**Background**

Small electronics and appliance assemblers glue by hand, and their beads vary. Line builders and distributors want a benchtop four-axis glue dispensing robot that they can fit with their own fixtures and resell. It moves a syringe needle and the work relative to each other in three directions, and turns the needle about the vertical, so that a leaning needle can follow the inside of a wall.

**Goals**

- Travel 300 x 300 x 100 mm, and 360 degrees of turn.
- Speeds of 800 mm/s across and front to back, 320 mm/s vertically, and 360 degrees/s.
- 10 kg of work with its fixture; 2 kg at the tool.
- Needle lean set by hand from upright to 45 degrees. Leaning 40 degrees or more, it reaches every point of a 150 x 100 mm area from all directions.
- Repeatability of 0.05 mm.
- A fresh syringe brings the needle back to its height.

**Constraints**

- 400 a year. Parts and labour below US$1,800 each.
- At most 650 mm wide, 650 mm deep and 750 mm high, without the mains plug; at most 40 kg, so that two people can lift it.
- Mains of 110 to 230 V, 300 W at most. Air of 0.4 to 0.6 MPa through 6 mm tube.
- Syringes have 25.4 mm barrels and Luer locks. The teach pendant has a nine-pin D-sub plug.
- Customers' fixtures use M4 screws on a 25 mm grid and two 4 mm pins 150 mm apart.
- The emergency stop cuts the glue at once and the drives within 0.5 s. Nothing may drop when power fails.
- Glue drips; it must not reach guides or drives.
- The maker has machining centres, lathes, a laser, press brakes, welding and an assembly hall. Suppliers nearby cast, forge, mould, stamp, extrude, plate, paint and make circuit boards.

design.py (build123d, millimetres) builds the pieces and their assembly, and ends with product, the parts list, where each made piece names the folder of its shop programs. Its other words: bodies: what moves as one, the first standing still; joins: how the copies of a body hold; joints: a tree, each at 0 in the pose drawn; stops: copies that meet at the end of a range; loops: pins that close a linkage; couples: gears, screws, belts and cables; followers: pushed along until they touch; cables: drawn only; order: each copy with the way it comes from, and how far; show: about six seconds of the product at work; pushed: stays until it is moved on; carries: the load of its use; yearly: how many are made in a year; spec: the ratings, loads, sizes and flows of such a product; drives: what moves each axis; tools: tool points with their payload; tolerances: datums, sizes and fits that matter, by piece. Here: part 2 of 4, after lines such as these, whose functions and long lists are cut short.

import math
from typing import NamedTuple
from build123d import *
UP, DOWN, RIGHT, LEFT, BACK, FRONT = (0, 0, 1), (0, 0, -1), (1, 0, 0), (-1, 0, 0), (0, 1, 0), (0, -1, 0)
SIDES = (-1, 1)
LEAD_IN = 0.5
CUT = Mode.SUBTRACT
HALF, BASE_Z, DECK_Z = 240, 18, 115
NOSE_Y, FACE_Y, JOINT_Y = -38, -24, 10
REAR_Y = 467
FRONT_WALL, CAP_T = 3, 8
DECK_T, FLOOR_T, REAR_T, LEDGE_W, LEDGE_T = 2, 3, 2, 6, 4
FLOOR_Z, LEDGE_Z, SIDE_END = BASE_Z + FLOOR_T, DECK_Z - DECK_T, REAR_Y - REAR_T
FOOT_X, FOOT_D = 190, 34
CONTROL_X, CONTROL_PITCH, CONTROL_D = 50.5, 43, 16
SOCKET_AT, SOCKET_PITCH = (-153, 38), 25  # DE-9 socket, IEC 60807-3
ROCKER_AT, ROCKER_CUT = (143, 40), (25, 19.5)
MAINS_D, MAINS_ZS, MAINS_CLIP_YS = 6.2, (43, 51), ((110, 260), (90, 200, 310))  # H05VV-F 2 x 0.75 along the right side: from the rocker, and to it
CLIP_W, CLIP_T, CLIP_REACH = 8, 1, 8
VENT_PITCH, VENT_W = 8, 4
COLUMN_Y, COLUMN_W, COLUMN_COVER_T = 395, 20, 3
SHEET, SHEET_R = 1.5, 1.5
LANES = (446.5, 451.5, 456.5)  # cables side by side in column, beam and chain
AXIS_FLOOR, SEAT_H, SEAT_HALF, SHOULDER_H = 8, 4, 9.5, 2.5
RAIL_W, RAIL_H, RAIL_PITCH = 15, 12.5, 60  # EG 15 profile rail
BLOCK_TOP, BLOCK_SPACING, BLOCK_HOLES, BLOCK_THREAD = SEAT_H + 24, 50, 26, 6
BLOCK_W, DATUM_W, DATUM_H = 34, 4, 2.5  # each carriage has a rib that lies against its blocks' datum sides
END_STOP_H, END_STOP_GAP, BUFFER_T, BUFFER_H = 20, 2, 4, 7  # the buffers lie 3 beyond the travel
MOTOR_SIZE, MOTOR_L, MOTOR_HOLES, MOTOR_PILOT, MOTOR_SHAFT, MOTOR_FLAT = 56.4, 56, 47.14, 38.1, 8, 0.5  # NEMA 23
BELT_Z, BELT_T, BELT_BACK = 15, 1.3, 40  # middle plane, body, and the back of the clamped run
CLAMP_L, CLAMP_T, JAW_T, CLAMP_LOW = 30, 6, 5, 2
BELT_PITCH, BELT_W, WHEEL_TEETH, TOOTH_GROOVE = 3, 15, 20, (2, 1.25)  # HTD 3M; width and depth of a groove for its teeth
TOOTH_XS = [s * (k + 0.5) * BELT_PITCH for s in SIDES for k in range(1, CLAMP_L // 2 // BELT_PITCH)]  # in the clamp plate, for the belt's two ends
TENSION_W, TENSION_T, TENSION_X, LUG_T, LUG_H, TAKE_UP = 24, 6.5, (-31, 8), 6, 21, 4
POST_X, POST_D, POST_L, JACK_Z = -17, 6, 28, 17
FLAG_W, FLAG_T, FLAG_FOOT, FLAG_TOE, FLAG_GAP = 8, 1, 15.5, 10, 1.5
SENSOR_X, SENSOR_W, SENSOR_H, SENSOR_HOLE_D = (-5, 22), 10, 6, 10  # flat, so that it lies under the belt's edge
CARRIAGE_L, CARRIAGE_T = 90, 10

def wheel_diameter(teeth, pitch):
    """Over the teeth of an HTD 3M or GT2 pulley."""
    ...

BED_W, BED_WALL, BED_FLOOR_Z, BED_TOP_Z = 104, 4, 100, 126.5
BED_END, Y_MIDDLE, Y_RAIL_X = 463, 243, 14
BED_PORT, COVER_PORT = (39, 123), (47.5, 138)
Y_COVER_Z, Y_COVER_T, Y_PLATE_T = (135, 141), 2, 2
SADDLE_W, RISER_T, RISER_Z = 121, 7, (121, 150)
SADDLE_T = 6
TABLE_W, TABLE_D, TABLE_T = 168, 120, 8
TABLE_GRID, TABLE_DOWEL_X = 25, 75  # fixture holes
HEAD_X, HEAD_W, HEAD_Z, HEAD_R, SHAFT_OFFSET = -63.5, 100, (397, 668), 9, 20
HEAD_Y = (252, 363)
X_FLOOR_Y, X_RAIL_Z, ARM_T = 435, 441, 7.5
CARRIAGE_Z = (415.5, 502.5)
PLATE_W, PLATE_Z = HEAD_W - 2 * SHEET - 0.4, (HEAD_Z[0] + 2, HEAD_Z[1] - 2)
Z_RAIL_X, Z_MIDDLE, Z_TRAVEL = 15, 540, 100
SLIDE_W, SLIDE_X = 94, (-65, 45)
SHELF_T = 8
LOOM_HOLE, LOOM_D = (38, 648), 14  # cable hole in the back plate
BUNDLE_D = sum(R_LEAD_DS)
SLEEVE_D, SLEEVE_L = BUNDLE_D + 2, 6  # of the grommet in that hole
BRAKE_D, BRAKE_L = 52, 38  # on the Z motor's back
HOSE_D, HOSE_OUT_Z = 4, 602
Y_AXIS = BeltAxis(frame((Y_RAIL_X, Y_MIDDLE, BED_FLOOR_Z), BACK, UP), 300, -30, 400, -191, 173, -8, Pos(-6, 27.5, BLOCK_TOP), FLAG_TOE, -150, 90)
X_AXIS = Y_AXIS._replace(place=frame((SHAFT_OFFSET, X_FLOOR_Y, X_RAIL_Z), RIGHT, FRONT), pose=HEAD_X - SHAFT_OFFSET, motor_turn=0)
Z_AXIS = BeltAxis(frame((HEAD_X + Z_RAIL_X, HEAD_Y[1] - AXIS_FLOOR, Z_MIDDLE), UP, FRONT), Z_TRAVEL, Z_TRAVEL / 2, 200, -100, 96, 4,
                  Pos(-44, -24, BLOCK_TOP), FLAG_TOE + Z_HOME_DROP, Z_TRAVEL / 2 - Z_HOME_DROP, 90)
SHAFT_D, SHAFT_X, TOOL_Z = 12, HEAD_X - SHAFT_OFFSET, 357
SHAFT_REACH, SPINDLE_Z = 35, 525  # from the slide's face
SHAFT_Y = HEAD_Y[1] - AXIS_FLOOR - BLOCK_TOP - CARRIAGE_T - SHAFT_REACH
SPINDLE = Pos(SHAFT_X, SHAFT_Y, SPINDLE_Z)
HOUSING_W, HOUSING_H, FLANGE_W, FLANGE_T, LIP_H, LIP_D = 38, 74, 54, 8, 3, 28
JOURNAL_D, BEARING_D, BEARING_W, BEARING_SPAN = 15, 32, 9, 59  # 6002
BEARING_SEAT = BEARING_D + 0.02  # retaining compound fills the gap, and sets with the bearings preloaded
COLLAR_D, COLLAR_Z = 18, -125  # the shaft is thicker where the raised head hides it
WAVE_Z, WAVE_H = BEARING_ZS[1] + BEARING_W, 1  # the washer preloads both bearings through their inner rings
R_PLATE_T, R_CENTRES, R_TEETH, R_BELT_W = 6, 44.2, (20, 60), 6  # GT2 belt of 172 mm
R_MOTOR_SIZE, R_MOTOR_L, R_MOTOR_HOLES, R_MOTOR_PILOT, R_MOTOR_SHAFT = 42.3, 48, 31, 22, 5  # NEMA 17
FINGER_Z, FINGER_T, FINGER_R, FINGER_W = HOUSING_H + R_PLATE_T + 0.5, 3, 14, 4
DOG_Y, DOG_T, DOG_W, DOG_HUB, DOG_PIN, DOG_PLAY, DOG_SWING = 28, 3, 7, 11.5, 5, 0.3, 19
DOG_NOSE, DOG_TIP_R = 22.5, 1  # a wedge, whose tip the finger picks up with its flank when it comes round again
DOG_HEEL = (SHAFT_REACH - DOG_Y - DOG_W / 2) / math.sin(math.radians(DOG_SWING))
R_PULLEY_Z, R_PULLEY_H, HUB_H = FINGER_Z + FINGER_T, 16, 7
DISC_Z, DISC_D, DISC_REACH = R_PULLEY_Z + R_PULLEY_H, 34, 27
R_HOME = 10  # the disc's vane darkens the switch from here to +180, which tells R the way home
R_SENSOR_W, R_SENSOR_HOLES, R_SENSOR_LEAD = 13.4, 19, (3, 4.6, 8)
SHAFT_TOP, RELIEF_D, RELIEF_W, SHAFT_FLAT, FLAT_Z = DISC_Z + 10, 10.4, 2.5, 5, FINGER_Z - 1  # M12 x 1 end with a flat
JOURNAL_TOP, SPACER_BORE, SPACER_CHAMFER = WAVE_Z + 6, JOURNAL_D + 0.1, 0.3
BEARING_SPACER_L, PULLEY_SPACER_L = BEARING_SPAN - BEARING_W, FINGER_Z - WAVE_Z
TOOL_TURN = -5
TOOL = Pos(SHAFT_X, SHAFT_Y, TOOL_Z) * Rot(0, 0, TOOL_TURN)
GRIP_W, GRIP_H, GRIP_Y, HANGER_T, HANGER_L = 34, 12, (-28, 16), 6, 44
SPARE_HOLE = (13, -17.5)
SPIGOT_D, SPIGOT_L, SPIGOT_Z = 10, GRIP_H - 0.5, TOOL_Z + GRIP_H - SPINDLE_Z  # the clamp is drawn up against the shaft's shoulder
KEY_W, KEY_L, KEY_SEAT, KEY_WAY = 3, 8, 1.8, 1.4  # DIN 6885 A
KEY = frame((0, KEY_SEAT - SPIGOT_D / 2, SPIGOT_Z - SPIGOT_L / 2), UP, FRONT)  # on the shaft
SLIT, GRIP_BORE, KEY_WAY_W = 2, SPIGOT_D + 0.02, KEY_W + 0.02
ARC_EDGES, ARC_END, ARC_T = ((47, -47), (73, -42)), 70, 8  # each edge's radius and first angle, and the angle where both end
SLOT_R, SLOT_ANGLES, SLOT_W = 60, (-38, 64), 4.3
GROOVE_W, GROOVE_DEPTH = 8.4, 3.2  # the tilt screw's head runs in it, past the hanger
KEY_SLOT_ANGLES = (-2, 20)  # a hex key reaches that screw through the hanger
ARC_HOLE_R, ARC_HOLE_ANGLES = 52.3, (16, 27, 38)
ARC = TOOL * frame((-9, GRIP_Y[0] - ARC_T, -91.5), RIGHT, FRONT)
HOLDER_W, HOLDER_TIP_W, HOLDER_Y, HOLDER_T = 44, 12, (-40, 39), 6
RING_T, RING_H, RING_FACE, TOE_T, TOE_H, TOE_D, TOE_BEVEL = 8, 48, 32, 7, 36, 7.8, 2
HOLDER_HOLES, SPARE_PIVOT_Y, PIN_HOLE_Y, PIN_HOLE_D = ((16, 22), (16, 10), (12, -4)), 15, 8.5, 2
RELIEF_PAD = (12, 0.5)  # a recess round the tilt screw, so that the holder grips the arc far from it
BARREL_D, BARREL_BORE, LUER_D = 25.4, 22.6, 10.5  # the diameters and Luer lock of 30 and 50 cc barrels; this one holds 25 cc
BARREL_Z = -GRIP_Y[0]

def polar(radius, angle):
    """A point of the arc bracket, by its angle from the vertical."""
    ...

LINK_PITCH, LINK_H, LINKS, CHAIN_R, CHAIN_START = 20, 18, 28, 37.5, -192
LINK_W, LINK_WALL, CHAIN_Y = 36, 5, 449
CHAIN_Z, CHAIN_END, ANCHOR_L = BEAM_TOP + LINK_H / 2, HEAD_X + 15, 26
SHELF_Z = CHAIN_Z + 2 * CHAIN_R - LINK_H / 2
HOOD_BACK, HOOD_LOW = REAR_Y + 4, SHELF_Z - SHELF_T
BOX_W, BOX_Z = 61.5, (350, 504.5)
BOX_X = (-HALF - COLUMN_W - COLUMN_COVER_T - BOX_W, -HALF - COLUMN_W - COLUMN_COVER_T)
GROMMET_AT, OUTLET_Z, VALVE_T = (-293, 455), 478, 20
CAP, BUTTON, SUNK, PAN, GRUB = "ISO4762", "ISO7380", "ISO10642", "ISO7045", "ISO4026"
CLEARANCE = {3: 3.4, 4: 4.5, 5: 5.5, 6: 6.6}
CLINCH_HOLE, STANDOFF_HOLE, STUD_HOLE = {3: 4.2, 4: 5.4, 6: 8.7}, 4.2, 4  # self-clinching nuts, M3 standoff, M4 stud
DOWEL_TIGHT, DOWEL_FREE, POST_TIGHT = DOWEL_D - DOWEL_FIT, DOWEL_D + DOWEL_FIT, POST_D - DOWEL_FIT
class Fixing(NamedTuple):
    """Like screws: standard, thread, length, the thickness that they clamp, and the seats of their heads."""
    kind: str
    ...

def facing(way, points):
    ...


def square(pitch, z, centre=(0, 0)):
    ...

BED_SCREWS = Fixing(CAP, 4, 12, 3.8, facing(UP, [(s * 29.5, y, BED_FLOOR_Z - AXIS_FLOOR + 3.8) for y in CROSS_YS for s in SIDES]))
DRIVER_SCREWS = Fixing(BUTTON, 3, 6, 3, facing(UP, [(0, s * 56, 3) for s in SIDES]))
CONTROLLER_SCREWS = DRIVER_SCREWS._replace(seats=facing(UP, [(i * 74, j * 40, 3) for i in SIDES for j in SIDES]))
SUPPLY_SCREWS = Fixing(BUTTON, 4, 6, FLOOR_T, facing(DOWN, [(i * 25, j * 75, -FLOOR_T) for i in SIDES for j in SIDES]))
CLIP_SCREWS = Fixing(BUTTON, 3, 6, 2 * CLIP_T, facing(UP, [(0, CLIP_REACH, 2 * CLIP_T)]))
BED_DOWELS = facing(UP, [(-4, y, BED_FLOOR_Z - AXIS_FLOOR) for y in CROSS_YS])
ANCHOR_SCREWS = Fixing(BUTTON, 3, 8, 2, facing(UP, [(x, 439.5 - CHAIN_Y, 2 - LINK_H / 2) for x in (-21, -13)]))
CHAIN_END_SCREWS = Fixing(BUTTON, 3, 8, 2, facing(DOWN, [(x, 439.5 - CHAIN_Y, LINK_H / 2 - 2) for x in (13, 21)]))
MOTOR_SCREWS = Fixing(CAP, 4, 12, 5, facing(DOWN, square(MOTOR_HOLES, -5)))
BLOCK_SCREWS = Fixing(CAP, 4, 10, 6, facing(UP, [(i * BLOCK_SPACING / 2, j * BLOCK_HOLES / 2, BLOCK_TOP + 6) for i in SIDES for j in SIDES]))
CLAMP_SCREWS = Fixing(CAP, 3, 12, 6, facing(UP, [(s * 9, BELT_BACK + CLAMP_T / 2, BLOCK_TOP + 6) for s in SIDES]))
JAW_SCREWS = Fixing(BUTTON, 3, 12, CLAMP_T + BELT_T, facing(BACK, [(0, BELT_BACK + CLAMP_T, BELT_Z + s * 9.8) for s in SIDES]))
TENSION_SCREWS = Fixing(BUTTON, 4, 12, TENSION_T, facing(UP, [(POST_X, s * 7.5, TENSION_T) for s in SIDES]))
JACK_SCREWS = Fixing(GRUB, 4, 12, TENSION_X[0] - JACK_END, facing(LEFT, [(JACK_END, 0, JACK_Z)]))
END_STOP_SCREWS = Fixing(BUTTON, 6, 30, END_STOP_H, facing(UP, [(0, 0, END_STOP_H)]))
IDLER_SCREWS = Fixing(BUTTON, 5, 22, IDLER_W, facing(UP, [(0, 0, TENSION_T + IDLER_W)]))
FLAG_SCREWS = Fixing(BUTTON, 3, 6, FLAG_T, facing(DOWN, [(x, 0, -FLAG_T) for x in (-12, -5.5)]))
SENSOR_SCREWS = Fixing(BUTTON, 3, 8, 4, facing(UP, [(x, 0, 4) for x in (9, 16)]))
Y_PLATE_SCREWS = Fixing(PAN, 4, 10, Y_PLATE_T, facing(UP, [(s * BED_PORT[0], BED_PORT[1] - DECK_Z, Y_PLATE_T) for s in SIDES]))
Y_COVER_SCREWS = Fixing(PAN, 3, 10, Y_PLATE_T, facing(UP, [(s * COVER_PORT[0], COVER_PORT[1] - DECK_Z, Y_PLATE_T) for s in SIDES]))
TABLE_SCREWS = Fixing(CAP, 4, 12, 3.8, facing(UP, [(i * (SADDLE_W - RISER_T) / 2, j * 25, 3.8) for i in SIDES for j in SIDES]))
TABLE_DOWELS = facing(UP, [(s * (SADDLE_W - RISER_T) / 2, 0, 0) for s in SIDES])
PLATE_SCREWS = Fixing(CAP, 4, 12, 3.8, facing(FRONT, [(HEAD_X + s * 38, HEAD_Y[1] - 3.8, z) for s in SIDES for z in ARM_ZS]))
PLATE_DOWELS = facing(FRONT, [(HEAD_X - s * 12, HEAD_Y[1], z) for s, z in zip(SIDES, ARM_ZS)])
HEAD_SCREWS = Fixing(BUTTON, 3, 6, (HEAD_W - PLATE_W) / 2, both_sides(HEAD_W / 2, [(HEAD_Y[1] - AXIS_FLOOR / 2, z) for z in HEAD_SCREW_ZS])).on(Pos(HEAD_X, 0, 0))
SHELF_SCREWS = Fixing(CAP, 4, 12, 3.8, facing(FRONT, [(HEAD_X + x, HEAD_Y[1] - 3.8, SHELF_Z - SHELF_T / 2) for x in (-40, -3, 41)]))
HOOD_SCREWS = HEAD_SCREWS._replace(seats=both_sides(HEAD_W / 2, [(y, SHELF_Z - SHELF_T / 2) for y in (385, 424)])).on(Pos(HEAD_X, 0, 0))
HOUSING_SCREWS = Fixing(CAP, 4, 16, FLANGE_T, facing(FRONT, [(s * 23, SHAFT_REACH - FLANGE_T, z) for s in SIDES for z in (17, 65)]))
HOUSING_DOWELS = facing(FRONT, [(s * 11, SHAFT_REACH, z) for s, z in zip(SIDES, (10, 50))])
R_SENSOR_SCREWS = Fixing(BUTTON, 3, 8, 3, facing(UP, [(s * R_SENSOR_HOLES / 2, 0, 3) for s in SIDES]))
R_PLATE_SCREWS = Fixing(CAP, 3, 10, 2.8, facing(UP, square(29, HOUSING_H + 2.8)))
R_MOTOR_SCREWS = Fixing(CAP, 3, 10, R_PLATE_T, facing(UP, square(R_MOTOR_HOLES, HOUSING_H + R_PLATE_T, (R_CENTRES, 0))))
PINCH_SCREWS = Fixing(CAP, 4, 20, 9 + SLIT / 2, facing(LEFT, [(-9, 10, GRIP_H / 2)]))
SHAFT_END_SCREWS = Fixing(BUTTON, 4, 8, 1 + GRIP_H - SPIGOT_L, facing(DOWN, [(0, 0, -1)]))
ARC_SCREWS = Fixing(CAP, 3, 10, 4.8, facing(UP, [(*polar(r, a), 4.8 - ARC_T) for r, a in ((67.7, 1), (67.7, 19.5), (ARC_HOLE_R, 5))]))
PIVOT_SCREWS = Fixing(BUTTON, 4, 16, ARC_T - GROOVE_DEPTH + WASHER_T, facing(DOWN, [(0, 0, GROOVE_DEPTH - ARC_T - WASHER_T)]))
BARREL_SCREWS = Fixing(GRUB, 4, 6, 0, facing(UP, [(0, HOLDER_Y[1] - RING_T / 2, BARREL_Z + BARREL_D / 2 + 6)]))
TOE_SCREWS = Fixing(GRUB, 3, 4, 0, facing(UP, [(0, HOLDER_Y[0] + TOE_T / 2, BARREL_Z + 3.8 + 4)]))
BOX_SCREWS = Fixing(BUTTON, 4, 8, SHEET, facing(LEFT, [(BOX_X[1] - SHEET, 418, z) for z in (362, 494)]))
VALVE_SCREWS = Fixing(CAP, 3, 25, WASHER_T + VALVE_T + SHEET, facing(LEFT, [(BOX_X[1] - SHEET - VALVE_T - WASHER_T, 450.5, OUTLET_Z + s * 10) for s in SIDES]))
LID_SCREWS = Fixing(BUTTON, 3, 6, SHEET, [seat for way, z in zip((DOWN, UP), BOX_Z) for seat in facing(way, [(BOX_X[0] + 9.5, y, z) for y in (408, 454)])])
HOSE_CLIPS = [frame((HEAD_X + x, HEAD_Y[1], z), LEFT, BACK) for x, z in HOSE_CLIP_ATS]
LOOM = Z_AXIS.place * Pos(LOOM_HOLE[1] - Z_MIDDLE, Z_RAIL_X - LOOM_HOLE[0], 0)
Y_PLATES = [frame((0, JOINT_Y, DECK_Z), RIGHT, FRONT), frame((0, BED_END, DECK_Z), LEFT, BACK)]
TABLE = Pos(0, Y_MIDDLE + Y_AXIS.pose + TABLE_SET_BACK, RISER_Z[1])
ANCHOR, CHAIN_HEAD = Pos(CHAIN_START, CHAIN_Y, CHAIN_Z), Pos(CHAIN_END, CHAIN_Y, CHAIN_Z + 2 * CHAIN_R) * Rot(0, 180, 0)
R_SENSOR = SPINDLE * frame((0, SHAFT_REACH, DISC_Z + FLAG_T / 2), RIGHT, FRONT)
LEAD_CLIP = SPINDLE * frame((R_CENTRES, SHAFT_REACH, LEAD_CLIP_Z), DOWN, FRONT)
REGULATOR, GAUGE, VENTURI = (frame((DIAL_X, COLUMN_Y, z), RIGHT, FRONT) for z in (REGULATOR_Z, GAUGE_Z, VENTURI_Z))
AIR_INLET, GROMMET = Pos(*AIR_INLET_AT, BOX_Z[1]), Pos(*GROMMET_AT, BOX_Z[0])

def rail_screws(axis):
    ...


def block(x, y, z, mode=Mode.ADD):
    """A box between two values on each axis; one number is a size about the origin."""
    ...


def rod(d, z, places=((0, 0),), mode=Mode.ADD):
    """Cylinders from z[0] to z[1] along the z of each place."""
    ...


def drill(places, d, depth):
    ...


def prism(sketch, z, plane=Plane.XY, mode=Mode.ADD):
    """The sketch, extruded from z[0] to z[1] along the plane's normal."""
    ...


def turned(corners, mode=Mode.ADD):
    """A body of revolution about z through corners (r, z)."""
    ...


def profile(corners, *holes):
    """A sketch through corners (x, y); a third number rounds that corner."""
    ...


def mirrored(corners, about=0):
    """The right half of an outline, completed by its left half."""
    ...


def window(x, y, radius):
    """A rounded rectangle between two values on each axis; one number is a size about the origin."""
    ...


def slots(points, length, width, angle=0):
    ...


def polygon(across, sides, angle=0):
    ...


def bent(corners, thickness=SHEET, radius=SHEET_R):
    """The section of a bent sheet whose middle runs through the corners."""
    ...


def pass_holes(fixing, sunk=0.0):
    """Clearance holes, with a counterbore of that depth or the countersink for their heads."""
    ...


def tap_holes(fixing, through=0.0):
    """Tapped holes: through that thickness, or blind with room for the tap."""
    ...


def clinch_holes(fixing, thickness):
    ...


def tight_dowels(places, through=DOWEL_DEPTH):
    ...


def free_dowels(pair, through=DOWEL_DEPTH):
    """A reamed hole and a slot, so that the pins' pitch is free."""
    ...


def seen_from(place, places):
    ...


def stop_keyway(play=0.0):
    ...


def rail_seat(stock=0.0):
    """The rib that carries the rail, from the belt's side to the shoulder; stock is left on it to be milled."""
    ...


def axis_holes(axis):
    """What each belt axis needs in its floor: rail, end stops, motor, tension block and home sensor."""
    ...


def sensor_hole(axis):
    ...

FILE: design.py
# ================================================================ Y housing and table
def bed_section(stock=0.0):
    half, top, ledge = BED_W / 2, BED_TOP_Z - BED_FLOOR_Z, LEDGE_Z - BED_FLOOR_Z
    boss_x, boss_z = BED_PORT[0] - 4, BED_PORT[1] - 4 - BED_FLOOR_Z
    wall = [(half, -AXIS_FLOOR, 1), (half, ledge - LEDGE_T), (half + LEDGE_W, ledge - LEDGE_T), (half + LEDGE_W, ledge), (half, ledge), (half, top, 0.5),
            (boss_x, top, 1), (boss_x, boss_z, 1), (half - BED_WALL, boss_z, 1), (half - BED_WALL, 0, 1)]
    corners = mirrored(wall, Y_RAIL_X)
    return profile(corners[:len(wall)] + rail_seat(stock) + [(-SEAT_HALF - 1, 0)] + corners[len(wall):])


def make_y_bed():
    here = Y_AXIS.place.inverse()
    with BuildPart() as part:
        prism(bed_section(), (JOINT_Y - Y_MIDDLE, BED_END - Y_MIDDLE), Plane.YZ)
        axis_holes(Y_AXIS)
        drill([sensor_hole(Y_AXIS)], SENSOR_HOLE_D, AXIS_FLOOR)
        pass_holes(BED_SCREWS.on(here), AXIS_FLOOR - BED_SCREWS.grip)
        free_dowels(seen_from(Y_AXIS.place, BED_DOWELS), AXIS_FLOOR)
        tap_holes(Y_PLATE_SCREWS.on(*Y_PLATES).on(here))
    return part.part


def y_cover_section():
    half, (low, top) = BED_W / 2, Y_COVER_Z
    return profile(mirrored([(half, top, 1), (half, low, 0.5), (COVER_PORT[0] - 3.5, low, 1), (COVER_PORT[0] - 3.5, top - Y_COVER_T, 2)]))


def make_y_cover():
    with BuildPart() as part:
        prism(y_cover_section(), (-BED_END, -JOINT_Y), Plane.XZ)
        tap_holes(Y_COVER_SCREWS.on(*Y_PLATES))
    return part.part


def make_y_end_plate():
    with BuildPart() as part:
        prism(window(BED_W, (0, Y_COVER_Z[1] - DECK_Z), 1), (0, Y_PLATE_T))
        pass_holes(Y_PLATE_SCREWS)
        pass_holes(Y_COVER_SCREWS)
    return part.part


def carriage_holes(axis, thickness):
    """What each carriage needs: guide blocks, belt clamp and home flag."""
    pass_holes(BLOCK_SCREWS, thickness - BLOCK_SCREWS.grip)
    pass_holes(CLAMP_SCREWS.on(Pos(axis.clamp, 0, 0)), thickness - CLAMP_SCREWS.grip)
    tap_holes(FLAG_SCREWS.on(axis.flag), thickness)


def block_seat(stock=0.0):
    """A carriage's underside, from the rail's far side over the blocks to the rib; stock is left on it to be milled."""
    side, rib = BLOCK_W / 2, BLOCK_TOP - DATUM_H
    return [(-side - 1, BLOCK_TOP), (-side, BLOCK_TOP - stock), (side - stock, BLOCK_TOP - stock), (side - stock, rib), (side + DATUM_W, rib), (side + DATUM_W, BLOCK_TOP)]


def saddle_section(stock=0.0):
    half, inner, (low, high) = SADDLE_W / 2, SADDLE_W / 2 - RISER_T, [z - BED_FLOOR_Z for z in RISER_Z]
    riser = [(inner, BLOCK_TOP), (inner, low), (half, low), (half, high + stock), (inner, high + stock), (inner, BLOCK_TOP + SADDLE_T)]
    return profile(block_seat(stock) + mirrored(riser, Y_RAIL_X))


def make_y_saddle():
    table = Y_AXIS.carriage.inverse() * TABLE
    with BuildPart() as part:
        prism(saddle_section(), (-CARRIAGE_L / 2, CARRIAGE_L / 2), Plane.YZ)
        carriage_holes(Y_AXIS, SADDLE_T)
        tap_holes(TABLE_SCREWS.on(table))
        tight_dowels([table * p for p in TABLE_DOWELS])
    return part.part


def make_table():
    with BuildPart() as part:
        prism(window(TABLE_W, TABLE_D, 2), (0, TABLE_T))
        pass_holes(TABLE_SCREWS, TABLE_T - TABLE_SCREWS.grip)
        free_dowels(TABLE_DOWELS, TABLE_T)
        drill([(s * TABLE_DOWEL_X, 0, TABLE_T) for s in SIDES], DOWEL_FREE, TABLE_T)
        with Locations((0, 0, TABLE_T)), GridLocations(TABLE_GRID, TABLE_GRID, 6, 4):
            Hole(2)  # M4
    return part.part


# ================================================================ Pieces of all belt axes
def make_belt_clamp():
    with BuildPart() as part:
        block(CLAMP_L, (BELT_BACK, BELT_BACK + CLAMP_T), (CLAMP_LOW, BLOCK_TOP))
        tap_holes(CLAMP_SCREWS)
        pass_holes(JAW_SCREWS)
    return part.part


def make_belt_clamp_plate():
    face, z, (width, depth) = BELT_BACK - BELT_T, (CLAMP_LOW, BLOCK_TOP - 0.5), TOOTH_GROOVE
    with BuildPart() as part:
        block(CLAMP_L, (face - JAW_T, face), z)
        prism(slots([(x, face) for x in TOOTH_XS], 2 * depth, width, 90), z, mode=CUT)
        tap_holes(JAW_SCREWS, JAW_T)
    return part.part


def make_end_stop():  # as wide as the rail, so that the shoulder keeps it from turning
    with BuildPart() as part:
        block(RAIL_W, RAIL_W, (0, END_STOP_H))
        pass_holes(END_STOP_SCREWS)
    return part.part


def make_tension_block():
    with BuildPart() as part:
        block(TENSION_X, TENSION_W, (0, TENSION_T))
        block((TENSION_X[0], TENSION_X[0] + LUG_T), TENSION_W, (0, LUG_H))
        prism(slots([seat.position for seat in TENSION_SCREWS.seats], CLEARANCE[4] + TAKE_UP, CLEARANCE[4]), (0, TENSION_T), mode=CUT)
        prism(slots([(POST_X, 0)], POST_D + 0.3 + TAKE_UP, POST_D + 0.3), (0, TENSION_T), mode=CUT)
        tap_holes(IDLER_SCREWS, TENSION_T)
        tap_holes(JACK_SCREWS, LUG_T)
    return part.part


def home_flag(axis):
    top, toe = -FLAG_T / 2, SENSOR_H + FLAG_GAP + FLAG_T / 2 - BLOCK_TOP
    with BuildPart() as part:
        prism(bent([(-FLAG_FOOT, top), (0, top), (0, toe), (axis.toe, toe)], FLAG_T, FLAG_T), (-FLAG_W / 2, FLAG_W / 2), Plane.XZ)
        pass_holes(FLAG_SCREWS)
    return part.part


def make_home_flag():
    return home_flag(Y_AXIS)


def make_z_home_flag():
    return home_flag(Z_AXIS)


# ================================================================ Head
def carriage_section(stock=0.0):
    half, face, arm = (CARRIAGE_Z[1] - CARRIAGE_Z[0]) / 2, BLOCK_TOP + CARRIAGE_T, X_FLOOR_Y - HEAD_Y[1]
    side = [(half, BLOCK_TOP), (half, arm + stock), (half - ARM_T, arm + stock), (half - ARM_T, face)]
    return profile(block_seat(stock) + mirrored(side, CARRIAGE_Z[0] + half - X_RAIL_Z))


def make_x_carriage():  # its arms reach round the beam cover
    with BuildPart() as part:
        prism(carriage_section(), (-CARRIAGE_L / 2, CARRIAGE_L / 2), Plane.YZ)
        carriage_holes(X_AXIS, CARRIAGE_T)
        tap_holes(PLATE_SCREWS.on(X_AXIS.carriage.inverse()))
        tight_dowels(seen_from(X_AXIS.carriage, PLATE_DOWELS))
    return part.part


def back_plate_section(stock=0.0):
    left, right = Z_RAIL_X + PLATE_W / 2, Z_RAIL_X - PLATE_W / 2
    return profile([(right, -AXIS_FLOOR), (left, -AXIS_FLOOR), (left, 0), *rail_seat(stock), (-SEAT_HALF - 1, 0), (right, 0)])


def make_z_back_plate():
    here = Z_AXIS.place.inverse()
    with BuildPart() as part:
        prism(back_plate_section(), [z - Z_MIDDLE for z in PLATE_Z], Plane.YZ)
        axis_holes(Z_AXIS)
        for fixing in (PLATE_SCREWS, SHELF_SCREWS):
            pass_holes(fixing.on(here), AXIS_FLOOR - fixing.grip)
        free_dowels(seen_from(Z_AXIS.place, PLATE_DOWELS), AXIS_FLOOR + SEAT_H)
        tap_holes(HEAD_SCREWS.on(here))
        tap_holes(CLIP_SCREWS.on(*HOSE_CLIPS).on(here), AXIS_FLOOR)
        drill([here * LOOM], LOOM_D, AXIS_FLOOR)
        drill([sensor_hole(Z_AXIS)], SENSOR_HOLE_D, AXIS_FLOOR)
    return part.part


def make_z_slide():
    here = Z_AXIS.carriage.inverse()
    with BuildPart() as part:
        prism(window(SLIDE_X, (Z_RAIL_X - SLIDE_W / 2, Z_RAIL_X + SLIDE_W / 2), 2), (BLOCK_TOP, BLOCK_TOP + CARRIAGE_T))
        block(SLIDE_X, (BLOCK_W / 2, BLOCK_W / 2 + DATUM_W), (BLOCK_TOP - DATUM_H, BLOCK_TOP))
        carriage_holes(Z_AXIS, CARRIAGE_T)
        tap_holes(HOUSING_SCREWS.on(here * SPINDLE), CARRIAGE_T)
        tight_dowels([here * SPINDLE * p for p in HOUSING_DOWELS], CARRIAGE_T)
        tap_holes(R_SENSOR_SCREWS.on(here * R_SENSOR), CARRIAGE_T)
        tap_holes(CLIP_SCREWS.on(here * LEAD_CLIP), CARRIAGE_T)
    return part.part


def make_head_cover():
    x, front = (HEAD_W - SHEET) / 2, HEAD_Y[0] + SHEET / 2
    with BuildPart() as part:
        prism(bent([(HEAD_X - x, HEAD_Y[1]), (HEAD_X - x, front), (HEAD_X + x, front), (HEAD_X + x, HEAD_Y[1])], SHEET, HEAD_R - SHEET), HEAD_Z)
        pass_holes(HEAD_SCREWS)
    return part.part


def head_plan():
    half, front, radius = HEAD_W / 2 - SHEET, HEAD_Y[0] + SHEET - SHAFT_Y, HEAD_R - SHEET
    return profile(mirrored([(half, HEAD_Y[1] - SHAFT_Y), (half, front, radius)], HEAD_X - SHAFT_X))


def make_head_top():
    with BuildPart() as part:
        prism(head_plan(), (0, SHEET))
    return part.part


def make_head_floor():  # slotted, so that the cover slides on past the shaft
    with BuildPart() as part:
        prism(head_plan(), (0, SHEET))
        prism(slots([(0, 60)], 120 + COLLAR_D + 4, COLLAR_D + 4, 90), (0, SHEET), mode=CUT)
    return part.part


def make_chain_shelf():
    with BuildPart() as part:
        block((HEAD_X - PLATE_W / 2, HEAD_X + PLATE_W / 2), (HEAD_Y[1], REAR_Y + 1), (SHELF_Z - SHELF_T, SHELF_Z))
        tap_holes(SHELF_SCREWS)
        tap_holes(HOOD_SCREWS)
        tap_holes(CHAIN_END_SCREWS.on(CHAIN_HEAD), SHELF_T)
    return part.part


def make_head_hood():  # over the Z motor and the chain's end
    x, back, top, corner = (HEAD_W - SHEET) / 2, HOOD_BACK, HEAD_Z[1] - SHEET / 2, SHEET_R + SHEET / 2
    front, low = HEAD_Y[1] + 0.5, HOOD_LOW
    with BuildPart() as part:
        prism(bent([(HEAD_X - x, front), (HEAD_X - x, back), (HEAD_X + x, back), (HEAD_X + x, front)]), (low, top - corner))
        prism(bent([(back, low), (back, top), (front, top)]), (HEAD_X - x + corner, HEAD_X + x - corner), Plane.YZ)
        block((HEAD_X + x - SHEET, HEAD_X + x + SHEET), (CHAIN_Y - LINK_W / 2 - 1, CHAIN_Y + LINK_W / 2 + 1), (low, SHELF_Z + LINK_H + 2), CUT)
        prism(slots([(LANES[2], low)], 2 * (HOSE_OUT_Z + HOSE_D - low), 2 * HOSE_D, 90), (HEAD_X - x - SHEET, HEAD_X - x + SHEET), Plane.YZ, CUT)
        prism(slots([(HEAD_X + k * VENT_PITCH, 634) for k in range(-4, 5)], 44, VENT_W, 90), (-back - SHEET, -back + SHEET), Plane.XZ, CUT)
        pass_holes(HOOD_SCREWS)
    return part.part


# ================================================================ R spindle
def make_r_housing():
    with BuildPart() as part:
        block(HOUSING_W, (-HOUSING_W / 2, SHAFT_REACH), (0, HOUSING_H))
        block(FLANGE_W, (SHAFT_REACH - FLANGE_T, SHAFT_REACH), (0, HOUSING_H))
        seat = BEARING_SEAT / 2
        turned([(0, 0), (LIP_D / 2, 0), (LIP_D / 2, LIP_H), (seat, LIP_H), (seat, HOUSING_H - LEAD_IN), (seat + LEAD_IN, HOUSING_H), (0, HOUSING_H)], CUT)
        pass_holes(HOUSING_SCREWS)
        free_dowels(HOUSING_DOWELS)
        tap_holes(R_PLATE_SCREWS)
    return part.part


def make_r_motor_plate():
    z, half = (HOUSING_H, HOUSING_H + R_PLATE_T), R_MOTOR_SIZE / 2
    with BuildPart() as part:
        prism(window((-HOUSING_W / 2, R_CENTRES + half + 1), 2 * half, 3), z)
        prism(profile(mirrored([(HOUSING_W / 2, 0), (HOUSING_W / 2, SHAFT_REACH - 1, 3)])), z)
        fillet(part.edges().filter_by(Axis.Z).sort_by_distance((HOUSING_W / 2, half, z[0]))[0], 6.5)
        rod(BEARING_D - 0.1, (WAVE_Z + WAVE_H, z[0]))
        chamfer(part.edges().sort_by(Axis.Z)[0], LEAD_IN)
        rod(LIP_D - 2, (WAVE_Z, z[1]), mode=CUT)
        prism(slots([(R_CENTRES, 0)], R_MOTOR_PILOT + 2.2, R_MOTOR_PILOT + 0.2), z, mode=CUT)
        prism(slots([seat.position for seat in R_MOTOR_SCREWS.seats], CLEARANCE[3] + 2, CLEARANCE[3]), z, mode=CUT)
        pass_holes(R_PLATE_SCREWS, R_PLATE_T - R_PLATE_SCREWS.grip)
        drill([(0, DOG_Y, z[1])], 4, R_PLATE_T)  # M4, for the dog's screw
    return part.part


def shaft_outline():
    r, spigot, collar, journal, end, relief = SHAFT_D / 2, SPIGOT_D / 2, COLLAR_D / 2, JOURNAL_D / 2, SPIGOT_Z - SPIGOT_L, DISC_Z - 1
    return [(0, end), (spigot - LEAD_IN, end), (spigot, end + LEAD_IN), (spigot, SPIGOT_Z), (r, SPIGOT_Z), (r, COLLAR_Z), (collar, COLLAR_Z + collar - r), (collar, LIP_H),
            (journal, LIP_H), (journal, JOURNAL_TOP - LEAD_IN), (journal - LEAD_IN, JOURNAL_TOP), (r, JOURNAL_TOP), (r, relief - RELIEF_W),
            (RELIEF_D / 2, relief - RELIEF_W), (RELIEF_D / 2, relief), (r, relief), (r, SHAFT_TOP - 0.8), (r - 0.8, SHAFT_TOP), (0, SHAFT_TOP)]


def key_outline():
    return slots([(0, 0)], KEY_L, KEY_W)


def make_r_shaft():
    with BuildPart() as part:
        turned(shaft_outline())
        block(SHAFT_D, (-SHAFT_D, -SHAFT_FLAT), (FLAT_Z, SHAFT_TOP), CUT)
        prism(key_outline(), (0, KEY_W), Plane(KEY), CUT)
        tap_holes(SHAFT_END_SCREWS.on(SPINDLE.inverse() * TOOL))
    return part.part


def ring(outside, bore, height):
    with BuildPart() as part:
        rod(outside, (0, height))
        rod(bore, (0, height), mode=CUT)
    return part.part


def spacer(outside, bore, height):
    with BuildPart() as part:
        rod(outside, (0, height))
        chamfer(part.edges().filter_by(GeomType.CIRCLE), SPACER_CHAMFER)
        rod(bore, (0, height), mode=CUT)
    return part.part


def make_bearing_spacer():
    return spacer(COLLAR_D, SPACER_BORE, BEARING_SPACER_L)


def make_pulley_spacer():
    return spacer(COLLAR_D, SPACER_BORE, PULLEY_SPACER_L)


def d_hole(thickness):
    """For the shaft's upper end with its flat."""
    rod(SHAFT_D + 0.2, (0, thickness), mode=CUT)
    block(2 * SHAFT_FLAT, (-SHAFT_D / 2 - 1, -SHAFT_FLAT - 0.1), (0, thickness))

def make_flag_disc():
    with BuildPart() as part:
        with BuildSketch():
            with BuildLine():
                rim = CenterArc((0, 0), DISC_REACH, -90, 180 - R_HOME)
                Polyline(rim @ 1, (0, 0), rim @ 0)
            make_face()
            Circle(DISC_D / 2)
        extrude(amount=FLAG_T)
        d_hole(FLAG_T)
    return part.part


def make_stop_finger():
    with BuildPart() as part:
        rod(COLLAR_D, (0, FINGER_T))
        prism(slots([(0, -FINGER_R / 2)], FINGER_R + FINGER_W, FINGER_W, 90), (0, FINGER_T))
        d_hole(FINGER_T)
    return part.part


def make_stop_dog():
    with BuildPart() as part:
        rod(DOG_HUB, (0, DOG_T))
        prism(profile([(-DOG_W / 2, 0), (0, -DOG_NOSE, DOG_TIP_R), (DOG_W / 2, 0)]), (0, DOG_T))
        prism(slots([(0, 0)], 2 * DOG_HEEL + DOG_W, DOG_W), (0, DOG_T))
        rod(DOG_PIN + DOG_PLAY, (0, DOG_T), mode=CUT)
    return part.part


# ================================================================ Tool
def key_way():
    """It looks straight ahead with R at 0, like the shaft's flat."""
    return Rot(0, 0, -TOOL_TURN) * profile(mirrored([(KEY_WAY_W / 2, -SPIGOT_D / 2 - KEY_WAY), (KEY_WAY_W / 2, 0)]))


def make_shaft_clamp():
    with BuildPart() as part:
        block(GRIP_W, GRIP_Y, (0, GRIP_H))
        block(GRIP_W, (GRIP_Y[0], GRIP_Y[0] + HANGER_T), (-HANGER_L, 0))
        with Locations((0, 0, GRIP_H)):
            CounterSinkHole(GRIP_BORE / 2, GRIP_BORE / 2 + SPACER_CHAMFER, GRIP_H, 90)
        prism(key_way(), (0, GRIP_H), mode=CUT)
        prism(arc_slot(KEY_SLOT_ANGLES), (-ARC_T - HANGER_T, -ARC_T), Plane(TOOL.inverse() * ARC), CUT)
        block(SLIT, (0, GRIP_Y[1]), (0, GRIP_H), CUT)
        pass_holes(PINCH_SCREWS, GRIP_W / 2 + PINCH_SCREWS.seats[0].position.X)
        tap_holes(PINCH_SCREWS, (GRIP_W - SLIT) / 2)
        tap_holes(ARC_SCREWS.on(TOOL.inverse() * ARC), HANGER_T)
        drill(facing(FRONT, [(s * SPARE_HOLE[0], GRIP_Y[0], SPARE_HOLE[1]) for s in SIDES]), 3, HANGER_T)  # M3
    return part.part


def arc_slot(angles):
    with BuildSketch() as sketch:
        with BuildLine(mode=Mode.PRIVATE) as path:
            CenterArc((0, 0), SLOT_R, 90 - angles[1], angles[1] - angles[0])
        SlotArc(path.edges()[0], SLOT_W)
    return sketch.sketch


def make_arc_bracket():
    with BuildPart() as part:
        with BuildSketch(Plane.XY.offset(-ARC_T)):
            with BuildLine():
                for radius, start in ARC_EDGES:
                    CenterArc((0, 0), radius, 90 - ARC_END, ARC_END - start)
                Line(*[polar(radius, start) for radius, start in ARC_EDGES])
                Line(*[polar(radius, ARC_END) for radius, _ in ARC_EDGES])
            make_face()
        extrude(amount=ARC_T)
        prism(arc_slot(SLOT_ANGLES), (-ARC_T, 0), mode=CUT)
        prism(head_groove(), (-ARC_T, GROOVE_DEPTH - ARC_T), mode=CUT)
        pass_holes(ARC_SCREWS, ARC_T - ARC_SCREWS.grip)
        drill([(*polar(ARC_HOLE_R, angle), 0) for angle in ARC_HOLE_ANGLES], CLEARANCE[ARC_SCREWS.d], ARC_T)
    return part.part


def head_groove():
    with BuildSketch() as sketch:
        Circle(SLOT_R + GROOVE_W / 2)
        Circle(SLOT_R - GROOVE_W / 2, mode=CUT)
    return sketch.sketch


def make_syringe_holder():
    half, (low, high) = HOLDER_W / 2, HOLDER_Y
    with BuildPart() as part:
        prism(profile(mirrored([(HOLDER_TIP_W / 2, low), (HOLDER_TIP_W / 2, low + TOE_T, 10), (half, 0), (half, high)])), (0, HOLDER_T))
        prism(profile(mirrored([(half, 0), (half, RING_H - half + RING_FACE / 2), (RING_FACE / 2, RING_H)])), (-high, RING_T - high), Plane.XZ)
        prism(profile(mirrored([(HOLDER_TIP_W / 2, 0), (HOLDER_TIP_W / 2, TOE_H - TOE_BEVEL), (HOLDER_TIP_W / 2 - TOE_BEVEL, TOE_H)])), (-low - TOE_T, -low), Plane.XZ)
        drill(facing(BACK, [(0, high, BARREL_Z)]), BARREL_D + 0.2, RING_T)
        drill(facing(FRONT, [(0, low, BARREL_Z)]), TOE_D, TOE_T)
        tap_holes(PIVOT_SCREWS.on(*[Pos(0, k * SPARE_PIVOT_Y, 0) for k in (-1, 0, 1)]), HOLDER_T)
        rod(RELIEF_PAD[0], (0, RELIEF_PAD[1]), mode=CUT)
        drill([(0, s * PIN_HOLE_Y, HOLDER_T) for s in SIDES], PIN_HOLE_D, HOLDER_T)
        drill([(0, high - RING_T / 2, RING_H)], BARREL_SCREWS.d, RING_H - BARREL_Z)
        drill([(0, low + TOE_T / 2, TOE_H)], TOE_SCREWS.d, TOE_H - BARREL_Z)
        drill([(s * x, y, HOLDER_T) for s in SIDES for x, y in HOLDER_HOLES], 3, HOLDER_T)  # M3, for other valves
    return part.part


# ================================================================ Air box
def make_air_box():
    """Front, top, bottom and the wall on the column."""
    (left, right), (low, top), mid, corner = BOX_X, BOX_Z, SHEET / 2, SHEET_R + SHEET
    with BuildPart() as part:
        prism(bent([(REAR_Y, low + mid), (COLUMN_Y + mid, low + mid), (COLUMN_Y + mid, top - mid), (REAR_Y, top - mid)]), (left, right - corner), Plane.YZ)
        prism(bent([(left, COLUMN_Y + mid), (right - mid, COLUMN_Y + mid), (right - mid, REAR_Y - SHEET - 0.3)]), (low + corner, top - corner))
        for z in ((low, low + SHEET), (top - SHEET, top)):
            block((right - corner, right), (COLUMN_Y + corner + 1.5, REAR_Y), z)
        for place, d in ((REGULATOR, 30.5), (GAUGE, 34.5), (VENTURI, 8.2), (AIR_INLET, 10.2), (GROMMET * Pos(0, 0, SHEET), 7)):
            drill([place], d, SHEET)
        drill(facing(RIGHT, [(right, LANES[2], OUTLET_Z)]), 7, SHEET)
        for fixing in (BOX_SCREWS, LID_SCREWS, VALVE_SCREWS):
            pass_holes(fixing)
    return part.part


def make_air_box_lid():  # left wall and back, with two tabs for clinch nuts
    (left, right), mid, corner = BOX_X, SHEET / 2, SHEET_R + SHEET
    low, top, front = BOX_Z[0] + SHEET, BOX_Z[1] - SHEET, COLUMN_Y + corner + 0.3
    with BuildPart() as part:
        prism(bent([(left + 15, low + mid), (left + mid, low + mid), (left + mid, top - mid), (left + 15, top - mid)]), (corner - REAR_Y, -front), Plane.XZ)
        prism(bent([(left + mid, front), (left + mid, REAR_Y - mid), (right, REAR_Y - mid)]), (low + corner, top - corner))
        block((left, left + SHEET), (COLUMN_Y + SHEET + 0.2, front), (low + corner, top - corner))
        clinch_holes(LID_SCREWS, SHEET)
    return part.part


# ================================================================ Bought parts: fasteners
def screw(fixing):
    kind, d, length = fixing[:3]
    r, tip = d / 2, 0.12 * d
    head, high, key = {CAP: ({3: 5.5, 4: 7, 5: 8.5, 6: 10}[d], d, {3: 2.5, 4: 3, 5: 4, 6: 5}[d]), BUTTON: (1.9 * d, 0.55 * d, {3: 2, 4: 2.5, 5: 3, 6: 4}[d]),
                       SUNK: (2.24 * d, 0, {3: 2, 4: 2.5}.get(d)), PAN: ({3: 5.6, 4: 8}.get(d, 0), 0.78 * d, 0), GRUB: (d, 0, d / 2)}[kind]
    crown = {CAP: [(r, 0), (head / 2, 0), (head / 2, 0.9 * high), (0.45 * head, high)], SUNK: [(r, r - head / 2), (head / 2, 0)], GRUB: [(r, 0)],
             BUTTON: [(r, 0), (head / 2, 0), (head / 2, 0.4 * high, 0.25 * high), (0.2 * head, high)],
             PAN: [(r, 0), (head / 2, 0), (head / 2, 0.7 * high, 0.3 * high), (0.3 * head, high)]}[kind]
    with BuildPart() as part:
        turned([(0, -length), (r - tip, -length), (r, tip - length), *crown, (0, high)])
        if key:
            prism(polygon(key, 6), (high - (0.55 if kind == CAP else 0.38) * d, high), mode=CUT)
        else:
            block(0.9 * d, 0.2 * d, (0.35 * high, high), CUT)
            block(0.2 * d, 0.9 * d, (0.35 * high, high), CUT)
    return part.part


def nut(d, across, height, sides=6):
    corner = across / 2 / math.cos(math.pi / sides)
    edge = (corner - across / 2) * math.tan(math.radians(30))
    with BuildPart() as part:
        turned([(d / 2, 0), (across / 2 - 0.05, 0), (corner + 0.05, edge), (corner + 0.05, height - edge), (across / 2 - 0.05, height), (d / 2, height)])
        prism(polygon(across, sides), (0, height), mode=Mode.INTERSECT)
    return part.part


def lathed(*corners):
    with BuildPart() as part:
        turned(list(corners))
    return part.part


def lock_nut(d, across, height, overall):
    with BuildPart() as part:
        add(nut(d, across, height))
        turned([(d / 2, height), (0.47 * across, height), (0.4 * across, overall), (d / 2, overall)])
    return part.part


def clinch_nut(d):
    shank, (body, height) = CLINCH_HOLE[d] / 2, {3: (6.3, 1.5), 4: (7.9, 2), 6: (11, 4)}[d]
    return lathed((d / 2, -0.9), (shank, -0.9), (shank, 0), (body / 2, 0), (body / 2, height), (d / 2, height))


def make_key():
    with BuildPart() as part:
        prism(key_outline(), (0, KEY_W))
    return part.part


def make_dog_screw():
    neck = DOG_T + DOG_PLAY
    with BuildPart() as part:
        turned([(0, -5), (2, -5), (2, 0), (DOG_PIN / 2, 0), (DOG_PIN / 2, neck), (4.5, neck), (4.5, neck + 3), (0, neck + 3)])
        prism(polygon(2.5, 6), (neck + 1, neck + 3), mode=CUT)
    return part.part


def p_clip(d):
    """It holds a cable that runs along x."""
    eye = facing(RIGHT, [(0, 0, d / 2 + CLIP_T)])
    with BuildPart() as part:
        block(CLIP_W, (0, CLIP_REACH + CLIP_W / 2), (0, 2 * CLIP_T))
        rod(d + 2 * CLIP_T, (-CLIP_W / 2, CLIP_W / 2), eye)
        rod(d, (-CLIP_W / 2, CLIP_W / 2), eye, CUT)
        pass_holes(CLIP_SCREWS)
    return part.part


def dowel(d, length):
    r, end = d / 2, d / 10
    return lathed((0, 0), (r - end, 0), (r, end), (r, length - end), (r - end, length), (0, length))


def grommet(bore, hole, wall):
    r, rim = hole / 2, hole / 2 + 1.5
    return lathed((bore / 2, -1), (rim, -1), (rim, 0), (r, 0), (r, wall), (rim, wall), (rim, wall + 1), (bore / 2, wall + 1))


def make_head_grommet():  # a tie pulls its sleeve tight on the leads
    with BuildPart() as part:
        add(grommet(11, LOOM_D, AXIS_FLOOR))
        rod(LOOM_D, (-1, 0))
        rod(SLEEVE_D, (-SLEEVE_L, 0))
        rod(BUNDLE_D, (-SLEEVE_L, 0), mode=CUT)
    return part.part


def make_foot():
    r = FOOT_D / 2
    return lathed((0, -12), (2.5, -12), (3, -11.5), (3, 0), (r - 2, 0), (r - 2, 5), (r, 5, 1), (r, BASE_Z - 3, 3), (0, BASE_Z - 3))


def make_foot_pad():
    return lathed((0, BASE_Z - 3), (FOOT_D / 2 - 2, BASE_Z - 3), (FOOT_D / 2 - 2, BASE_Z, 1.5), (0, BASE_Z))


# ================================================================ Bought parts: drives
def motor_case(size, length, pilot, pilot_h, rotor, shaft):
    """A stepper's stator with its end caps; the face lies on z = 0."""
    with BuildPart() as part:
        prism(window(size, size, 5), (-length, 0))
        turned([(0, 0), (pilot / 2, 0), (pilot / 2, pilot_h - LEAD_IN), (pilot / 2 - LEAD_IN, pilot_h), (0, pilot_h)])
        rod(rotor + 0.6, (8 - length, -8), mode=CUT)
        rod(shaft + 0.06, (3 - length, pilot_h), mode=CUT)
    return part.part


def make_motor():
    with BuildPart() as part:
        add(motor_case(MOTOR_SIZE, MOTOR_L, MOTOR_PILOT, 1.6, 35, MOTOR_SHAFT))
        for x, y, _ in square(2 * MOTOR_HOLES - 8.4, 0):
            prism(window((x - MOTOR_HOLES / 2, x + MOTOR_HOLES / 2), (y - MOTOR_HOLES / 2, y + MOTOR_HOLES / 2), 4.2), (-MOTOR_L, -5), mode=CUT)
        pass_holes(MOTOR_SCREWS)
        block((-MOTOR_SIZE / 2 - 7, -MOTOR_SIZE / 2), 16, (-16, -8))
    return part.part


BRAKE_PLUG = (-BRAKE_D / 2 - 5, 0, -MOTOR_L - BRAKE_L / 2)


def make_z_motor():  # springs shut its brake when the power is off
    with BuildPart() as part:
        add(make_motor())
        rod(BRAKE_D, (-MOTOR_L - BRAKE_L, -MOTOR_L))
        block((BRAKE_PLUG[0], 0), 9, (BRAKE_PLUG[2] - 3, BRAKE_PLUG[2] + 3))
    return part.part


def make_r_motor():
    with BuildPart() as part:
        add(motor_case(R_MOTOR_SIZE, R_MOTOR_L, R_MOTOR_PILOT, 2, 25, R_MOTOR_SHAFT))
        drill(square(R_MOTOR_HOLES, 0), 3, 5)
        block(16, (R_MOTOR_SIZE / 2, R_MOTOR_SIZE / 2 + 8), (-44, -35))
    return part.part


def motor_rotor(length, rotor, shaft):
    with BuildPart() as part:
        rod(rotor, (8.05 - length, -8.05))
        rod(shaft, (4 - length, 24))
        block(shaft, (-shaft, MOTOR_FLAT - shaft / 2), (5, 24), CUT)
    return part.part


def toothed_wheel(teeth, pitch, z, flange_t):
    """The toothed rim from z[0] to z[1], between its two flanges."""
    d = wheel_diameter(teeth, pitch)
    with BuildSketch() as rim:
        Circle(d / 2)
        with PolarLocations(d / 2 - 0.08 * pitch, teeth):
            Circle(0.3 * pitch, mode=CUT)
    with BuildPart() as part:
        prism(rim.sketch, z)
        rod(round(d + 4), (z[0] - flange_t, z[0]))
        rod(round(d + 4), (z[1], z[1] + flange_t))
    return part.part


def pulley(teeth, pitch, middle, belt_w, low, hub, bore):
    """A timing pulley whose hub starts at low; the set screw comes from -y."""
    with BuildPart() as part:
        add(toothed_wheel(teeth, pitch, (middle - belt_w / 2 - 0.5, middle + belt_w / 2 + 0.5), 1))
        rod(hub, (low, middle - belt_w / 2 - 1.5))
        rod(bore, (low, middle + belt_w), mode=CUT)
        drill(facing(FRONT, [(0, -hub / 2, low + HUB_H / 2)]), 4, hub / 2)
    return part.part


def pulley_screw(low, flat):
    return Fixing(GRUB, 4, 5, 0, facing(FRONT, [(0, -flat - 5, low + HUB_H / 2)]))


def make_idler():
    with BuildPart() as part:
        add(toothed_wheel(WHEEL_TEETH, BELT_PITCH, (BELT_Z - BELT_W / 2 - 0.15, BELT_Z + BELT_W / 2 + 0.15), 0.55))
        rod(7.6, (0, BLOCK_TOP), mode=CUT)
    return part.part


def belt(wheels, width):
    # Round two wheels (x, diameter). The teeth are left off, and so is the gap between a clamped belt's two ends
    (x0, d0), (x1, d1) = wheels
    turn = math.asin((d1 - d0) / 2 / (x1 - x0))
    with BuildSketch() as sketch:
        for more, mode in ((BELT_T, Mode.ADD), (0, CUT)):
            (a, b), (c, e) = [[(x - (d / 2 + more) * math.sin(turn), s * (d / 2 + more) * math.cos(turn)) for s in SIDES] for x, d in wheels]
            with BuildLine():
                ThreePointArc(a, (x0 - d0 / 2 - more, 0), b)
                Line(b, e)
                ThreePointArc(e, (x1 + d1 / 2 + more, 0), c)
                Line(c, a)
            make_face(mode=mode)
    with BuildPart() as part:
        prism(sketch.sketch, (-width / 2, width / 2))
    return part.part


def rail_section(play=0.0):
    half, top = RAIL_W / 2 + play, SEAT_H + RAIL_H + play
    return profile(mirrored([(half, SEAT_H), (half, SEAT_H + 5), (half - 2, SEAT_H + 6.5), (half - 2, SEAT_H + 8), (half, SEAT_H + 9.5), (half, top - 1), (half - 1, top)]))


def rail(axis):
    with BuildPart() as part:
        prism(rail_section(), (-axis.rail / 2, axis.rail / 2), Plane.YZ)
        pass_holes(rail_screws(axis), RAIL_H)
    return part.part


def make_guide_block():
    with BuildPart() as part:
        block(24, BLOCK_W, (SEAT_H + 4.5, BLOCK_TOP))
        block(40, BLOCK_W - 1, (SEAT_H + 4.5, BLOCK_TOP - 0.5))
        prism(rail_section(0.03), (-20, 20), Plane.YZ, CUT)
        drill([(0, s * BLOCK_HOLES / 2, BLOCK_TOP) for s in SIDES], BLOCK_SCREWS.d, BLOCK_THREAD)
    return part.part


def make_buffer():
    with BuildPart() as part:
        block((-RAIL_W / 2 - BUFFER_T, -RAIL_W / 2), RAIL_W, (END_STOP_H - BUFFER_H, END_STOP_H))
    return part.part


def make_home_sensor():
    with BuildPart() as part:
        block(SENSOR_X, SENSOR_W, (0, SENSOR_H))
        pass_holes(SENSOR_SCREWS, SENSOR_H - SENSOR_SCREWS.grip)
    return part.part


def make_r_home_sensor():
    with BuildPart() as part:
        block(26, R_SENSOR_W, (0, 3))
        block(6, R_SENSOR_W, (0, 13))
        block(6, 5, (5, 13), CUT)
        pass_holes(R_SENSOR_SCREWS)
    return part.part


# ================================================================ Bought parts: cable chain
def link_plate(x, pin, far_pin):
    """A side plate that is round about one pin and clears the next link's round end about the other."""
    with BuildSketch() as sketch:
        with Locations((pin, 0)):
            Circle(LINK_H / 2)
        with Locations(((pin + x) / 2, 0)):
            Rectangle(abs(x - pin), LINK_H)
        with Locations((far_pin, 0)):
            Circle(LINK_H / 2 + 0.3, mode=CUT)
    return sketch.sketch


def link_ends(outer=None, inner=None):
    """Outer plates with eyes about x = 0, and inner plates with pins about x = inner[1]."""
    half, mid, room = LINK_W / 2, LINK_W / 2 - LINK_WALL / 2, LINK_W / 2 - LINK_WALL
    for s in SIDES:
        if inner:
            prism(inner[0], sorted((-s * room, -s * (mid - 0.1))), Plane.XZ)
            rod(6, (room, half), facing((0, s, 0), [(inner[1], 0, 0)]))
        if outer:
            prism(outer, sorted((-s * (mid + 0.1), -s * half)), Plane.XZ)
            drill(facing((0, s, 0), [(0, s * half, 0)]), 6.2, half - mid)


def make_chain_link():
    room, high = LINK_W - 2 * LINK_WALL, LINK_H / 2
    with BuildPart() as part:
        link_ends(link_plate(LINK_PITCH - 4.5, 0, LINK_PITCH), (link_plate(4.5, LINK_PITCH, 0), LINK_PITCH))
        for s in SIDES:
            block((9.4, 10.6), (s * room / 2, s * LINK_W / 2), LINK_H)
        block((4.5, LINK_PITCH + 2.5), room, (-high, 2 - high))
        block((7, LINK_PITCH - 1), room, (high - 2, high))
    return part.part


def make_chain_anchor():
    half, high = LINK_W / 2, LINK_H / 2
    cheek = profile([(-ANCHOR_L, -high), (-9.5, -high), (-9.5, high), (-19, 5), (-ANCHOR_L, -6)])
    with BuildPart() as part:
        link_ends(inner=(link_plate(-10, 0, -ANCHOR_L), 0))
        for s in SIDES:
            prism(cheek, sorted((s * (half - LINK_WALL), s * half)), Plane.XZ)
        block((-ANCHOR_L, -9.5), (-half, -6), (-high, 2 - high))
        block((-9, -1), LINK_W - 2 * LINK_WALL, (high - 2, high))
        pass_holes(ANCHOR_SCREWS)
    return part.part


def make_chain_end():
    half, high = LINK_W / 2, LINK_H / 2
    with BuildPart() as part:
        link_ends(link_plate(10, 0, ANCHOR_L))
        block((9.5, ANCHOR_L), LINK_W, LINK_H)
        block((9.5, ANCHOR_L), LINK_W - 2 * LINK_WALL, (-high, high - 2), CUT)
        pass_holes(CHAIN_END_SCREWS)
    return part.part


# ================================================================ Bought parts: controls and electrics
def make_button():
    r = CONTROL_D / 2
    return lathed((0, -24), (5, -24), (5, -17), (r, -17), (r, 0), (9.7, 0), (9.7, 0.6), (8.2, 1.8), (6.6, 1.8), (6.6, 0.8), (6.1, 0.8), (6.1, 1.8), (0, 1.8))


def make_stop_switch():
    r = CONTROL_D / 2
    with BuildPart() as part:
        turned([(0, -34), (r - 0.5, -34), (r - 0.5, -16), (r, -16), (r, 1), (10, 1), (10, 6), (0, 6)])
        prism(stop_keyway(0.2), (0.5 - FRONT_WALL, 1))
    return part.part


def make_stop_collar():
    with BuildPart() as part:
        add(ring(34, CONTROL_D + 0.2, 1))
        prism(stop_keyway(), (0, 1), mode=CUT)
    return part.part


def make_stop_knob():
    with BuildPart() as part:
        turned([(0, 6), (10.5, 6), (10.5, 12), (13, 13), (13, 19.5, 1.5), (6, 21, 10), (0, 21)])
        with PolarLocations(13.4, 24):
            rod(1.8, (12, 21), mode=CUT)
    return part.part


def make_rocker_frame():
    w, h = ROCKER_CUT
    with BuildPart() as part:
        prism(window(w + 3.2, h + 3.8, 1), (0, 2))
        prism(window(w - 0.2, h - 0.2, 2), (-18, 0))
        block(19, 15.5, (-4, 2), CUT)
        for s in SIDES:
            prism(profile([(s * (w / 2 - 0.2), -FRONT_WALL), (s * (w / 2 + 0.5), -FRONT_WALL), (s * (w / 2 - 0.2), -8)]), (-4, 4), Plane.XZ)
            block((s * (w / 2 - 2), s * (w / 2 - 1)), h, (-15, 0), CUT)
            block((s * 0.5, s * 10.5), (-3, 9), (-25, -18))  # a shroud round the two tabs of each cable
    return part.part


def make_rocker():
    with BuildPart() as part:
        prism(profile([(-9.5, -4), (9.5, -4), (9.5, 2.4), (0, 3, 20), (-9.5, 6)]), (-7.75, 7.75), Plane.XZ)
    return part.part


def socket_shape(more=0.0):
    """The D of a DE-9 socket."""
    return profile(mirrored([(7.1 + more, -3.95 - more, 2 + more / 2), (8.5 + more, 3.95 + more, 2 + more / 2)]))


def make_socket_shell():
    with BuildPart() as part:
        prism(window(30.8, 12.5, 1), (-FRONT_WALL - 3, -FRONT_WALL))
        prism(socket_shape(0.3), (-FRONT_WALL - 12, 3))
        prism(socket_shape(-0.4), (-FRONT_WALL, 3), mode=CUT)
        drill([(s * SOCKET_PITCH / 2, 0, -FRONT_WALL) for s in SIDES], 3, 3)
    return part.part


def make_socket_insert():
    with BuildPart() as part:
        prism(socket_shape(-0.4), (-FRONT_WALL, 3))
        drill([(k * 2.77, 1.42, 3) for k in range(-2, 3)] + [((k + 0.5) * 2.77, -1.42, 3) for k in range(-2, 2)], 1.1, 4)
    return part.part


def make_socket_post():
    with BuildPart() as part:
        prism(polygon(4.75, 6), (0, 3.2))
        rod(3, (-7, 0))
        drill([(0, 0, 3.2)], 2.8, 2.6)
    return part.part


DRIVER_PLUGS = {"step": (28, -28, 42), "power": (28, 6, 42), "motor": (28, 30, 42)}
CONTROLLER_PLUGS = {**{f"step {name}": (-60, y, 36) for name, y in zip("ZXRY", (-24, -6, 12, 30))}, **{f"home {name}": (-40, y, 36) for name, y in zip("YZRX", (-20, 0, 18, 36))},
                    "power": (7, 40, 36), "pendant": (-60, -42, 36), "start": (-16, -40, 36), "purge": (44, -40, 36)}
SUPPLY_PLUGS = {"24 V": (-35, -100, 30), "earth": (10, -100, 30), "mains": (30, -106, MAINS_ZS[0] - FLOOR_Z)}


def make_driver():
    with BuildPart() as part:
        block(76, 118, (0, 3))
        block(76, 98, (0, 34))
        for x, y, z in DRIVER_PLUGS.values():
            block((x - 5, x + 5), (y - 10, y + 10), (34, z))
        with GridLocations(8, 1, 6, 1):
            block((-12, -8), 98, (22, 34), CUT)
        pass_holes(DRIVER_SCREWS)
    return part.part


def make_controller():
    with BuildPart() as part:
        block(158, 100, (0, 3))
        block(138, 100, (0, 28))
        for x, y, z in CONTROLLER_PLUGS.values():
            block((x - 6, x + 6), (y - 6, y + 6), (28, z))
        pass_holes(CONTROLLER_SCREWS)
    return part.part


def make_supply():
    with BuildPart() as part:
        block(115, 215, (0, 30))
        block(115, (-107.5, -92), (14, 30), CUT)
        block(90, (-106, -92), (14, 30))
        with Locations((0, 10, 30)), GridLocations(16, 30, 6, 5):
            Box(4, 22, 2, mode=CUT)
        drill([seat * Pos(0, 0, -FLOOR_T) for seat in SUPPLY_SCREWS.seats], 4, 5)
    return part.part
